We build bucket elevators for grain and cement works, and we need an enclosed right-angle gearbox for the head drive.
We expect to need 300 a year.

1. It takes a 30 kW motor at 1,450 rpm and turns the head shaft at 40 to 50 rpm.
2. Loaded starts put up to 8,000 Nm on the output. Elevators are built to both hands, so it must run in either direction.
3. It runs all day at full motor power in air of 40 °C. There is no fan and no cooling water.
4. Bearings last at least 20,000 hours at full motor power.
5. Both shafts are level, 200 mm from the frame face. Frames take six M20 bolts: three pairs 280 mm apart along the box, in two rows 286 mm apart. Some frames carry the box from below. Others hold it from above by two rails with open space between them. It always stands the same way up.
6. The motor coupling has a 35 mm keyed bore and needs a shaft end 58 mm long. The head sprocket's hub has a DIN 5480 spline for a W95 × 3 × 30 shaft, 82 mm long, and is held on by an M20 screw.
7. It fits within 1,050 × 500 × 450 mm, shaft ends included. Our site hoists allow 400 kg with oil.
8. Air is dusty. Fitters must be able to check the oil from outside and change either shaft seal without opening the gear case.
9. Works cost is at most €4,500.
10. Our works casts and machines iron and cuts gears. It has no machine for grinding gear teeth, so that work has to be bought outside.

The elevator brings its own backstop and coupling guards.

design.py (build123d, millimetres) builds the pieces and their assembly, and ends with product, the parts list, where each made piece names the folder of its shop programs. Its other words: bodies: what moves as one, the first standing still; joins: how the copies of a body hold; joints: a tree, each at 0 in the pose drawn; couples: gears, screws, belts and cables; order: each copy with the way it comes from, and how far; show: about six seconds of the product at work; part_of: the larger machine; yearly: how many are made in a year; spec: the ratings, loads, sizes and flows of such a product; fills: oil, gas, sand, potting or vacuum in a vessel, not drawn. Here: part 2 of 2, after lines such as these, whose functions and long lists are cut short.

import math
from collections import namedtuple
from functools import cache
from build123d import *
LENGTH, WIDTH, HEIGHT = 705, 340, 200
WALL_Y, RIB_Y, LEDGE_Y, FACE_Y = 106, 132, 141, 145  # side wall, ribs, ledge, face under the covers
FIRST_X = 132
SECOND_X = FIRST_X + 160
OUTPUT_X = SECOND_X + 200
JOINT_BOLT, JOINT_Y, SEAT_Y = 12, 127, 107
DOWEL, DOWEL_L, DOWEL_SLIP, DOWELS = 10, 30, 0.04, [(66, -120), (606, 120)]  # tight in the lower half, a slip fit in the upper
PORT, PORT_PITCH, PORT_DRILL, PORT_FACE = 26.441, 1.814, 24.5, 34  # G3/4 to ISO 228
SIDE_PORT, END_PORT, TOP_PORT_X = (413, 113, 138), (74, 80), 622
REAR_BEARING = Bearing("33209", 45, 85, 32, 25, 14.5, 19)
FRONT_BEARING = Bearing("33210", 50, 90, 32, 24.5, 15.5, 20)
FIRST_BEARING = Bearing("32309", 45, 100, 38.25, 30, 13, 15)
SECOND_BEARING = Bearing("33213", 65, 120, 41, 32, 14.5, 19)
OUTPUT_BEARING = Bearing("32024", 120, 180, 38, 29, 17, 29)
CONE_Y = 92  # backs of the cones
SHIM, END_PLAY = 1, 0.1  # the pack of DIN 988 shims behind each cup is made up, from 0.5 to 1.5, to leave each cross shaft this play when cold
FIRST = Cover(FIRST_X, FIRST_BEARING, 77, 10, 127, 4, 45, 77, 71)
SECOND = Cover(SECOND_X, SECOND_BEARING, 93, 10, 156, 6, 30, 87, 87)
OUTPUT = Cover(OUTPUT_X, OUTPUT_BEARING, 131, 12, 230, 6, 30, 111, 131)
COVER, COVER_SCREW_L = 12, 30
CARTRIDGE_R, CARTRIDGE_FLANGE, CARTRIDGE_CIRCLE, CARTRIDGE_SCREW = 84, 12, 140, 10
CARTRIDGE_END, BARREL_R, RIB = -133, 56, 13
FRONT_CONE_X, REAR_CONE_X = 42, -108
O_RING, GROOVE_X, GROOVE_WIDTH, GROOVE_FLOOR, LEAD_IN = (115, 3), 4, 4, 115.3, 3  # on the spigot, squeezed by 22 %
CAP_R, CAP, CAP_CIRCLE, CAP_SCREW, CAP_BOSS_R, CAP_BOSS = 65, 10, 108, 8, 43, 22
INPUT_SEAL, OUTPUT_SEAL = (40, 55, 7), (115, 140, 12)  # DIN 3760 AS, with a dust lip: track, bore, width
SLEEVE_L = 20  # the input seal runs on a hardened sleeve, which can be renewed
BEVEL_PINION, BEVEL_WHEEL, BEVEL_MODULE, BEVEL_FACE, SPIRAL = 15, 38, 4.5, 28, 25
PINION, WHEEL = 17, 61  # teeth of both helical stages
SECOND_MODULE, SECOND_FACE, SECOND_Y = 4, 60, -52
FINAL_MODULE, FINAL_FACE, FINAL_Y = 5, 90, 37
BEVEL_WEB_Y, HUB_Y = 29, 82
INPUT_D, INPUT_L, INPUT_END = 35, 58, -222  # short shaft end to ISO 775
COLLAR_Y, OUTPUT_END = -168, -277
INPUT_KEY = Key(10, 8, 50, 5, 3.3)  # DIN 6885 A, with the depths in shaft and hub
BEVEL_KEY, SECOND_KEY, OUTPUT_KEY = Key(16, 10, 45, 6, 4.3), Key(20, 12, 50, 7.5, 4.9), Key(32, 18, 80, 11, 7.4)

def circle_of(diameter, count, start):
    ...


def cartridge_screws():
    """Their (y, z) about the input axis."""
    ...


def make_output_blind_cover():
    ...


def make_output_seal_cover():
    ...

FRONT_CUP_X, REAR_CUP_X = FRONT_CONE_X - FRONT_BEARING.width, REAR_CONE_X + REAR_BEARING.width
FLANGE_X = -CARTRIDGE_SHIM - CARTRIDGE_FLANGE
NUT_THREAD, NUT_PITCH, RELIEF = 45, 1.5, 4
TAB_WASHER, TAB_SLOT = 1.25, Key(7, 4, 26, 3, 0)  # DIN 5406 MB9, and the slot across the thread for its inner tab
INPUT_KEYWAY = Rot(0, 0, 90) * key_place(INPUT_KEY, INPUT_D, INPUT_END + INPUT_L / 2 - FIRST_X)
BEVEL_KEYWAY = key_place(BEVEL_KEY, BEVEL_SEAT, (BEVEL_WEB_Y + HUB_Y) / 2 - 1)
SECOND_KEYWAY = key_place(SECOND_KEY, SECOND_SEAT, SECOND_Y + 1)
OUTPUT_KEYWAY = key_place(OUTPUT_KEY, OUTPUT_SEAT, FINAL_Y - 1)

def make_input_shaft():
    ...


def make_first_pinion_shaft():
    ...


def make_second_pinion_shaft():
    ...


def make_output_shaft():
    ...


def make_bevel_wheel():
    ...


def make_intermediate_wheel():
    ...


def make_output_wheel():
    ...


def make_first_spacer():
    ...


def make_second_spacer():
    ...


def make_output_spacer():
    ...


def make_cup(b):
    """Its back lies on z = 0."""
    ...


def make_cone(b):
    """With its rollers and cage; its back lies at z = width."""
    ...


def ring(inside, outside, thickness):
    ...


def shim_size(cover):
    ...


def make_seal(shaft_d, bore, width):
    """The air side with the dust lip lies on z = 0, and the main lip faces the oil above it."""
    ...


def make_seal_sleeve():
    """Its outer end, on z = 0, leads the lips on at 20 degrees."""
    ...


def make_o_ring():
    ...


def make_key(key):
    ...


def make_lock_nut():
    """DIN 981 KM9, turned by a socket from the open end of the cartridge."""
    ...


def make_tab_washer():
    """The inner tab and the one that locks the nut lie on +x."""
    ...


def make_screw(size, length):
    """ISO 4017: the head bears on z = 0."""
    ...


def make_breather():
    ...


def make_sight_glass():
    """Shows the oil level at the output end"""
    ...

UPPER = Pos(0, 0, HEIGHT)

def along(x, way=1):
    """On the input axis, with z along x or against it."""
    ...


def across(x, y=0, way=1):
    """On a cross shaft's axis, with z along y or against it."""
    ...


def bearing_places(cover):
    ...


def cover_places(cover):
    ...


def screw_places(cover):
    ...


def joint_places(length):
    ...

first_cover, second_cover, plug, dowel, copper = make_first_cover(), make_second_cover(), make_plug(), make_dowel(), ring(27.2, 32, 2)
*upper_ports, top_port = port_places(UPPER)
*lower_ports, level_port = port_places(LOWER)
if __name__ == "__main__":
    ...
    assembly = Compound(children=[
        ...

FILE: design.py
        *[place * second_cover for place in cover_places(SECOND)],  # Second cover
        cover_places(OUTPUT)[0] * make_output_seal_cover(),  # Output seal cover-1
        cover_places(OUTPUT)[1] * make_output_blind_cover(),  # Output blind cover-1
        along(FIRST_X) * make_input_shaft(),  # Input shaft-1
        across(FIRST_X) * make_first_pinion_shaft(),  # First pinion shaft-1
        across(SECOND_X) * make_second_pinion_shaft(),  # Second pinion shaft-1
        across(OUTPUT_X) * make_output_shaft(),  # Output shaft-1
        across(FIRST_X, 0, -1) * make_bevel_wheel(),  # Bevel wheel-1
        across(SECOND_X, SECOND_Y) * make_intermediate_wheel(),  # Intermediate wheel-1
        across(OUTPUT_X, FINAL_Y) * make_output_wheel(),  # Output wheel-1
        across(FIRST_X, HUB_Y) * make_first_spacer(),  # First spacer-1
        across(SECOND_X, -CONE_Y) * make_second_spacer(),  # Second spacer-1
        across(OUTPUT_X, HUB_Y) * make_output_spacer(),  # Output spacer-1
        along(FIRST_X) * INPUT_KEYWAY * make_key(INPUT_KEY),  # Input key-1
        across(FIRST_X) * BEVEL_KEYWAY * make_key(BEVEL_KEY),  # First key-1
        across(SECOND_X) * SECOND_KEYWAY * make_key(SECOND_KEY),  # Second key-1
        across(OUTPUT_X) * OUTPUT_KEYWAY * make_key(OUTPUT_KEY),  # Output key-1
        along(FRONT_CUP_X) * make_cup(FRONT_BEARING),  # Front bearing cup-1
        along(FRONT_CUP_X) * make_cone(FRONT_BEARING),  # Front bearing cone-1
        along(REAR_CUP_X, -1) * make_cup(REAR_BEARING),  # Rear bearing cup-1
        along(REAR_CUP_X, -1) * make_cone(REAR_BEARING),  # Rear bearing cone-1
        *[place * make_cup(FIRST_BEARING) for place in bearing_places(FIRST)],  # First bearing cup
        *[place * make_cone(FIRST_BEARING) for place in bearing_places(FIRST)],  # First bearing cone
        *[place * make_cup(SECOND_BEARING) for place in bearing_places(SECOND)],  # Second bearing cup
        *[place * make_cone(SECOND_BEARING) for place in bearing_places(SECOND)],  # Second bearing cone
        *[place * make_cup(OUTPUT_BEARING) for place in bearing_places(OUTPUT)],  # Output bearing cup
        *[place * make_cone(OUTPUT_BEARING) for place in bearing_places(OUTPUT)],  # Output bearing cone
        *[place * Pos(0, 0, -SHIM) * ring(*shim_size(FIRST)) for place in bearing_places(FIRST)],  # First shim
        *[place * Pos(0, 0, -SHIM) * ring(*shim_size(SECOND)) for place in bearing_places(SECOND)],  # Second shim
        *[place * Pos(0, 0, -SHIM) * ring(*shim_size(OUTPUT)) for place in bearing_places(OUTPUT)],  # Output shim
        along(REAR_CONE_X, -1) * Rot(0, 0, -90) * make_tab_washer(),  # Tab washer-1
        along(REAR_CONE_X - TAB_WASHER, -1) * make_lock_nut(),  # Lock nut-1
        along(GROOVE_X + GROOVE_WIDTH / 2) * make_o_ring(),  # Cartridge O-ring-1
        along(INPUT_END + INPUT_L) * make_seal_sleeve(),  # Seal sleeve-1
        along(CARTRIDGE_END - CAP_BOSS) * make_seal(*INPUT_SEAL),  # Input seal-1
        across(OUTPUT_X, -FACE_Y - COVER) * make_seal(*OUTPUT_SEAL),  # Output seal-1
        *[along(CARTRIDGE_END - CAP, -1) * Pos(u, v) * make_screw(CAP_SCREW, 25) for u, v in circle_of(CAP_CIRCLE, 6, 0)],  # Cap screw
        *[along(FLANGE_X, -1) * Pos(y, -z) * make_screw(CARTRIDGE_SCREW, COVER_SCREW_L) for y, z in cartridge_screws()],  # Cartridge screw
        *[place * make_screw(FIRST.screw, COVER_SCREW_L) for place in screw_places(FIRST) + screw_places(SECOND)],  # Cover screw
        *[place * make_screw(OUTPUT.screw, COVER_SCREW_L) for place in screw_places(OUTPUT)],  # Output cover screw
        *[place * make_screw(JOINT_BOLT, 40) for place in joint_places(40)],  # Short joint bolt
        *[place * make_screw(JOINT_BOLT, 80) for place in joint_places(80)],  # Middle joint bolt
        *[place * make_screw(JOINT_BOLT, 90) for place in joint_places(90)],  # Long joint bolt
        *[UPPER * Pos(x, y, -DOWEL_L / 2) * dowel for x, y in DOWELS],  # Dowel
        *[place * copper for place in (*upper_ports, *lower_ports, top_port, level_port)],  # Sealing ring
        *[place * Pos(0, 0, 2) * plug for place in upper_ports + lower_ports],  # Oil plug
        top_port * Pos(0, 0, 2) * make_breather(),  # Breather plug-1
        level_port * Pos(0, 0, 2) * make_sight_glass(),  # Sight glass-1
    ])


def copies(name, count):
    return [f"{name}-{k + 1}" for k in range(count)]


def made(name, material, finish):
    return {name: {"folder": name.lower().replace(" ", "_"), "material": material, "finish": finish}}


def bought_bearing(name, b, grams):
    unit = {"bought": f"taper roller bearing {b.name}, {b.bore} x {b.outside} x {b.width}", "material": "bearing steel 100Cr6", "finish": "ground steel"}
    return {f"{name} bearing cup": {**unit, "grams": round(grams / 3)}, f"{name} bearing cone": {**unit, "grams": round(grams * 2 / 3)}}


def bought_key(key):
    return {"bought": f"parallel key DIN6885 A {key.width} x {key.height} x {key.length}, steel C45", "material": "steel C45", "finish": "bright steel"}


def bought_shim(cover):
    return {"bought": "shim ring {} x {} x {}, steel, DIN 988, a pack selected from thicknesses 0.1, 0.15, 0.3 and 0.5".format(*shim_size(cover)), "material": "steel strip, cold rolled", "finish": "steel"}


def bought_seal(size):
    return {"bought": "rotary shaft seal {} x {} x {}, type AS, fkm".format(*size), "material": "rubber FKM", "finish": "black rubber"}


def bought_plug(name):
    return {"bought": name, "material": "mild steel S235", "finish": "zinc steel", "grams": 80,
            "threads": [{"male": True, "d": PORT, "pitch": PORT_PITCH, "from": [0, 0, -2.7], "to": [0, 0, -16]}]}


def put(names, way, travel):
    return {"put": [names] if isinstance(names, str) else names, "from": way, "travel": travel}


def shaft_group(name, shaft_name, wheel_name, way):
    """Key, wheel, spacer and both bearings go onto a cross shaft; the wheel comes from `way` along y."""
    return {"group": name, "steps": [
        {"put": [shaft_name]}, put(f"{name} key-1", [1, 0, 0], 30), put(wheel_name, [0, way, 0], 160), put(f"{name} spacer-1", [0, way, 0], 60),
        put([f"{name} bearing cone-1", f"{name} bearing cup-1"], NEAR, 200), put([f"{name} bearing cone-2", f"{name} bearing cup-2"], FAR, 60)]}


def close_side(k, way, output_cover):
    """Shims, covers and screws of the near (1) or far (2) side. A dial gauge on each shaft's end proves END_PLAY before its second cover is sealed."""
    half = lambda names: names[(k - 1) * len(names) // 2:k * len(names) // 2]
    screws = copies("Cover screw", 2 * (FIRST.screws + SECOND.screws))
    return [put([f"{name} shim-{k}" for name in ("First", "Second", "Output")], way, 170), put([f"First cover-{k}", f"Second cover-{k}"], way, 40), put(output_cover, way, 170),
            put(half(screws[:2 * FIRST.screws]) + half(screws[2 * FIRST.screws:]) + half(copies("Output cover screw", 2 * OUTPUT.screws)), way, 40)]


def plug_in(ring_number, name, way):
    return [put(f"Sealing ring-{ring_number}", way, 20), put(name, way, 30)]


IRON, GEAR_STEEL, BLUE = "cast iron", "case-hardening steel 20MnCr5", "#0d3f73 paint"  # machined faces are masked and stay bare, but a piece has one finish
NEAR, FAR, ABOVE, FRONT, BACK = [0, -1, 0], [0, 1, 0], [0, 0, 1], [-1, 0, 0], [1, 0, 0]
RATIO = BEVEL_WHEEL / BEVEL_PINION * (WHEEL / PINION) ** 2
RATED_KW, RATED_RPM, RATED_NM = 45, 1450, 9000  # the nominal rating, at service factor 1
RUNNING_KW = 30  # an elevator's running power, at service factor 1.5
THERMAL_KW = {"20 C": 48, "30 C": 42, "40 C": 36}  # all day in air so warm: 1.7 m2 of housing shed the 4.5 % loss at 27 W/K, and the synthetic oil bears 100 C
CROSS_SHAFTS = [("First", "First pinion shaft-1", "Bevel wheel-1", FIRST_X, 1), ("Second", "Second pinion shaft-1", "Intermediate wheel-1", SECOND_X, -1),
                ("Output", "Output shaft-1", "Output wheel-1", OUTPUT_X, 1)]

product = {
    "name": "Bevel-helical gear reducer",
    "yearly": 300,
    "part_of": "bucket elevator",  # which brings the guards and the backstop: the gears do not lock themselves
    "pieces": {
        **made("Lower housing", IRON, BLUE), **made("Upper housing", IRON, BLUE),
        **made("Input cartridge", IRON, BLUE), **made("Input seal cap", IRON, BLUE),
        **made("First cover", IRON, BLUE), **made("Second cover", IRON, BLUE),
        **made("Output seal cover", IRON, BLUE), **made("Output blind cover", IRON, BLUE),
        **made("Cartridge shim", "steel DC01", "steel"),
        **made("Input shaft", GEAR_STEEL, "ground steel"), **made("Bevel wheel", GEAR_STEEL, "steel"),
        **made("First pinion shaft", GEAR_STEEL, "steel"), **made("Intermediate wheel", GEAR_STEEL, "steel"),
        **made("Second pinion shaft", GEAR_STEEL, "steel"), **made("Output wheel", GEAR_STEEL, "steel"),
        **made("Output shaft", "alloy steel 42CrMo4", "ground steel"),
        **made("First spacer", "steel C45", "steel"), **made("Second spacer", "steel C45", "steel"), **made("Output spacer", "steel C45", "steel"),
        **bought_bearing("Front", FRONT_BEARING, 850), **bought_bearing("Rear", REAR_BEARING, 800), **bought_bearing("First", FIRST_BEARING, 1350),
        **bought_bearing("Second", SECOND_BEARING, 2000), **bought_bearing("Output", OUTPUT_BEARING, 3300),
        "Input key": bought_key(INPUT_KEY), "First key": bought_key(BEVEL_KEY), "Second key": bought_key(SECOND_KEY), "Output key": bought_key(OUTPUT_KEY),
        "First shim": bought_shim(FIRST), "Second shim": bought_shim(SECOND), "Output shim": bought_shim(OUTPUT),
        "Input seal": bought_seal(INPUT_SEAL), "Output seal": bought_seal(OUTPUT_SEAL),
        "Seal sleeve": {"bought": f"inner ring IR {INPUT_D} x {INPUT_SEAL[0]} x {SLEEVE_L}, 60 HRC, ground without lead as a seal track", "material": "bearing steel 100Cr6", "finish": "ground steel", "grams": 42},
        "Cartridge O-ring": {"bought": "ORING {}x{}".format(*O_RING)},
        "Lock nut": {"bought": "bearing lock nut KM9, M45 x 1.5, 65 x 10, DIN 981", "material": "steel C45", "finish": "steel", "grams": 120,
                     "threads": [{"male": False, "d": NUT_THREAD, "pitch": NUT_PITCH, "from": [0, 0, 0], "to": [0, 0, 10]}]},
        "Tab washer": {"bought": "tab washer MB9, 45 x 69 x 1.25, DIN 5406", "material": "steel DC01", "finish": "steel", "grams": 15},
        "Cap screw": {"bought": "ISO4017 M8x25"}, "Cartridge screw": {"bought": "ISO4017 M10x30"},
        "Cover screw": {"bought": "ISO4017 M10x30"}, "Output cover screw": {"bought": "ISO4017 M12x30"},
        "Short joint bolt": {"bought": "ISO4017 M12x40"}, "Middle joint bolt": {"bought": "ISO4017 M12x80"}, "Long joint bolt": {"bought": "ISO4017 M12x90"},
        "Dowel": {"bought": "hardened dowel pin 10 m6 x 30, steel, ISO 8734", "material": "hardened steel, 60 HRC", "finish": "ground steel", "grams": 18.5},
        "Sealing ring": {"bought": "flat sealing ring DIN 7603 27 x 32 x 2, copper, for G 3/4", "material": "copper, annealed", "finish": "copper", "grams": 4},
        "Oil plug": bought_plug("screw plug DIN908 G3/4, steel, hexagon socket 12"),
        "Breather plug": bought_plug("breather plug G3/4 with sintered filter, hexagon socket 12"),
        "Sight glass": bought_plug("oil sight glass G3/4, hexagon 30"),
    },
    "bodies": {
        "housing": ["Lower housing-1"],
        "input": ["Input shaft-1", "Input key-1", "Front bearing cone-1", "Rear bearing cone-1", "Tab washer-1", "Lock nut-1", "Seal sleeve-1"],
        **{name.lower(): [axle, gear, f"{name} key-1", f"{name} spacer-1", *copies(f"{name} bearing cone", 2)] for name, axle, gear, *_ in CROSS_SHAFTS},
    },
    # Joint, covers and shim are bedded in liquid sealant, and the class 8.8 screws in thread locker; neither is drawn
    "joins": [
        *[[piece, axle, "press"] for name, axle, gear, *_ in CROSS_SHAFTS for piece in (gear, f"{name} key-1", *copies(f"{name} bearing cone", 2))],
        ["Front bearing cone-1", "Input shaft-1", "press"], ["Rear bearing cone-1", "Input shaft-1", "press"], ["Input key-1", "Input shaft-1", "press"],
        ["Seal sleeve-1", "Input shaft-1", "press"],
        ["Input seal-1", "Input seal cap-1", "press"], ["Output seal-1", "Output seal cover-1", "press"],  # sold oversize, drawn at the size of their seats
        *[[pin, "Lower housing-1", "press"] for pin in copies("Dowel", 2)],
    ],
    "joints": [
        {"name": "input", "type": "hinge", "on": "housing", "moves": "input", "at": [0, 0, HEIGHT], "axis": [1, 0, 0]},
        *[{"name": name.lower(), "type": "hinge", "on": "housing", "moves": name.lower(), "at": [x, 0, HEIGHT], "axis": [0, 1, 0]} for name, _, _, x, _ in CROSS_SHAFTS],
    ],
    "couples": [
        {"follows": "first", "drive": "input", "ratio": BEVEL_PINION / BEVEL_WHEEL, "between": ["Bevel wheel-1", "Input shaft-1"]},
        {"follows": "second", "drive": "first", "ratio": -PINION / WHEEL, "between": ["Intermediate wheel-1", "First pinion shaft-1"]},
        {"follows": "output", "drive": "second", "ratio": -PINION / WHEEL, "between": ["Output wheel-1", "Second pinion shaft-1"]},
    ],
    "order": [
        {"put": ["Lower housing-1"]},
        put(copies("Dowel", 2), ABOVE, 30),
        {"group": "seal cap", "steps": [{"put": ["Input seal cap-1"]}, put("Input seal-1", FRONT, 20)]},
        {"group": "cartridge", "steps": [
            {"put": ["Input shaft-1"]}, put(["Front bearing cone-1", "Front bearing cup-1"], FRONT, 280), put("Input cartridge-1", FRONT, 280),
            put(["Rear bearing cone-1", "Rear bearing cup-1"], FRONT, 160),
            put("Tab washer-1", FRONT, 130), put("Lock nut-1", FRONT, 130),  # the nut is set to 0.03 of end play, then the tab is bent; it is drawn bent
            put("Seal sleeve-1", FRONT, 90), put("@seal cap", FRONT, 110), put(copies("Cap screw", 6), FRONT, 30),
            put("Cartridge shim-1", BACK, 90), put("Cartridge O-ring-1", BACK, 90), put("Input key-1", ABOVE, 20)]},
        put("@cartridge", ABOVE, 200),
        *[shaft_group(name, axle, gear, way) for name, axle, gear, _, way in CROSS_SHAFTS],
        {"group": "gear train", "steps": [{"put": ["@Second"]}, put("@First", FRONT, 60), put("@Output", BACK, 60)]},
        {"put": ["@gear train"], "path": [[0, 10, 0], [0, 0, 200]]},  # lowered beside the bevel pinion, then slid into mesh
        # With the box still open, cartridge and covers are tried on their lower screws, the gaps behind the cups are measured,
        # and all shims are chosen for contact pattern, backlash and END_PLAY
        put("Upper housing-1", ABOVE, 200),
        *[{"put": copies(f"{name} joint bolt", count)[k::2], "path": [[0, 0, length + 0.3], [0, way * 70, 0]]}
          for name, count, length in (("Short", 6, 40), ("Middle", 2, 80), ("Long", 2, 90)) for k, way in enumerate((-1, 1))],
        *[{"put": copies("Cartridge screw", 6)[k:k + 3], "path": [[-60, 0, 0], [0, 0, way * 60]]} for k, way in ((0, 1), (3, -1))],
        {"group": "seal cover", "steps": [{"put": ["Output seal cover-1"]}, put("Output seal-1", NEAR, 20)]},
        *close_side(1, NEAR, "@seal cover"), *close_side(2, FAR, "Output blind cover-1"),
        *[step for k, way in enumerate((NEAR, FAR, FRONT, FAR, NEAR, BACK), 1) for step in plug_in(k, f"Oil plug-{k}", way)],
        *plug_in(8, "Sight glass-1", BACK), *plug_in(7, "Breather plug-1", ABOVE),
    ],
    "show": [{"move": {"input": 2880}, "seconds": 6, "steady": True}],
    "fills": [{"in": "Lower housing-1", "of": "synthetic gear oil, PAO, ISO VG 320", "litres": 13.5}],
    "spec": {
        "watts": RATED_KW * 1000, "running_kw": RUNNING_KW, "thermal_kw": THERMAL_KW, "size": [LENGTH - INPUT_END, WIDTH / 2 - OUTPUT_END, 405], "grams": 347000,
        "work": [{"drive": "input", "by": "motor", "out": "output", "travel": 360 / RATIO, "newtons": RATED_NM * 1000, "rated": 9550e3 * RATED_KW / RATED_RPM}],
        "loads": [{"joint": "output", "newton_metres": RATED_NM}],
        "mates": [["Input shaft-1", "keyed shaft 35"], ["Input shaft-1", "M12"], ["Output shaft-1", "DIN 5480 W95 x 3 x 30 spline"], ["Output shaft-1", "M20"],
                  ["Upper housing-1", "G3/4 port", [TOP_PORT_X, 0, 2 * HEIGHT - 1.5], ABOVE], ["Lower housing-1", "feet for six bolts, 560 x 286"]],
    },
}
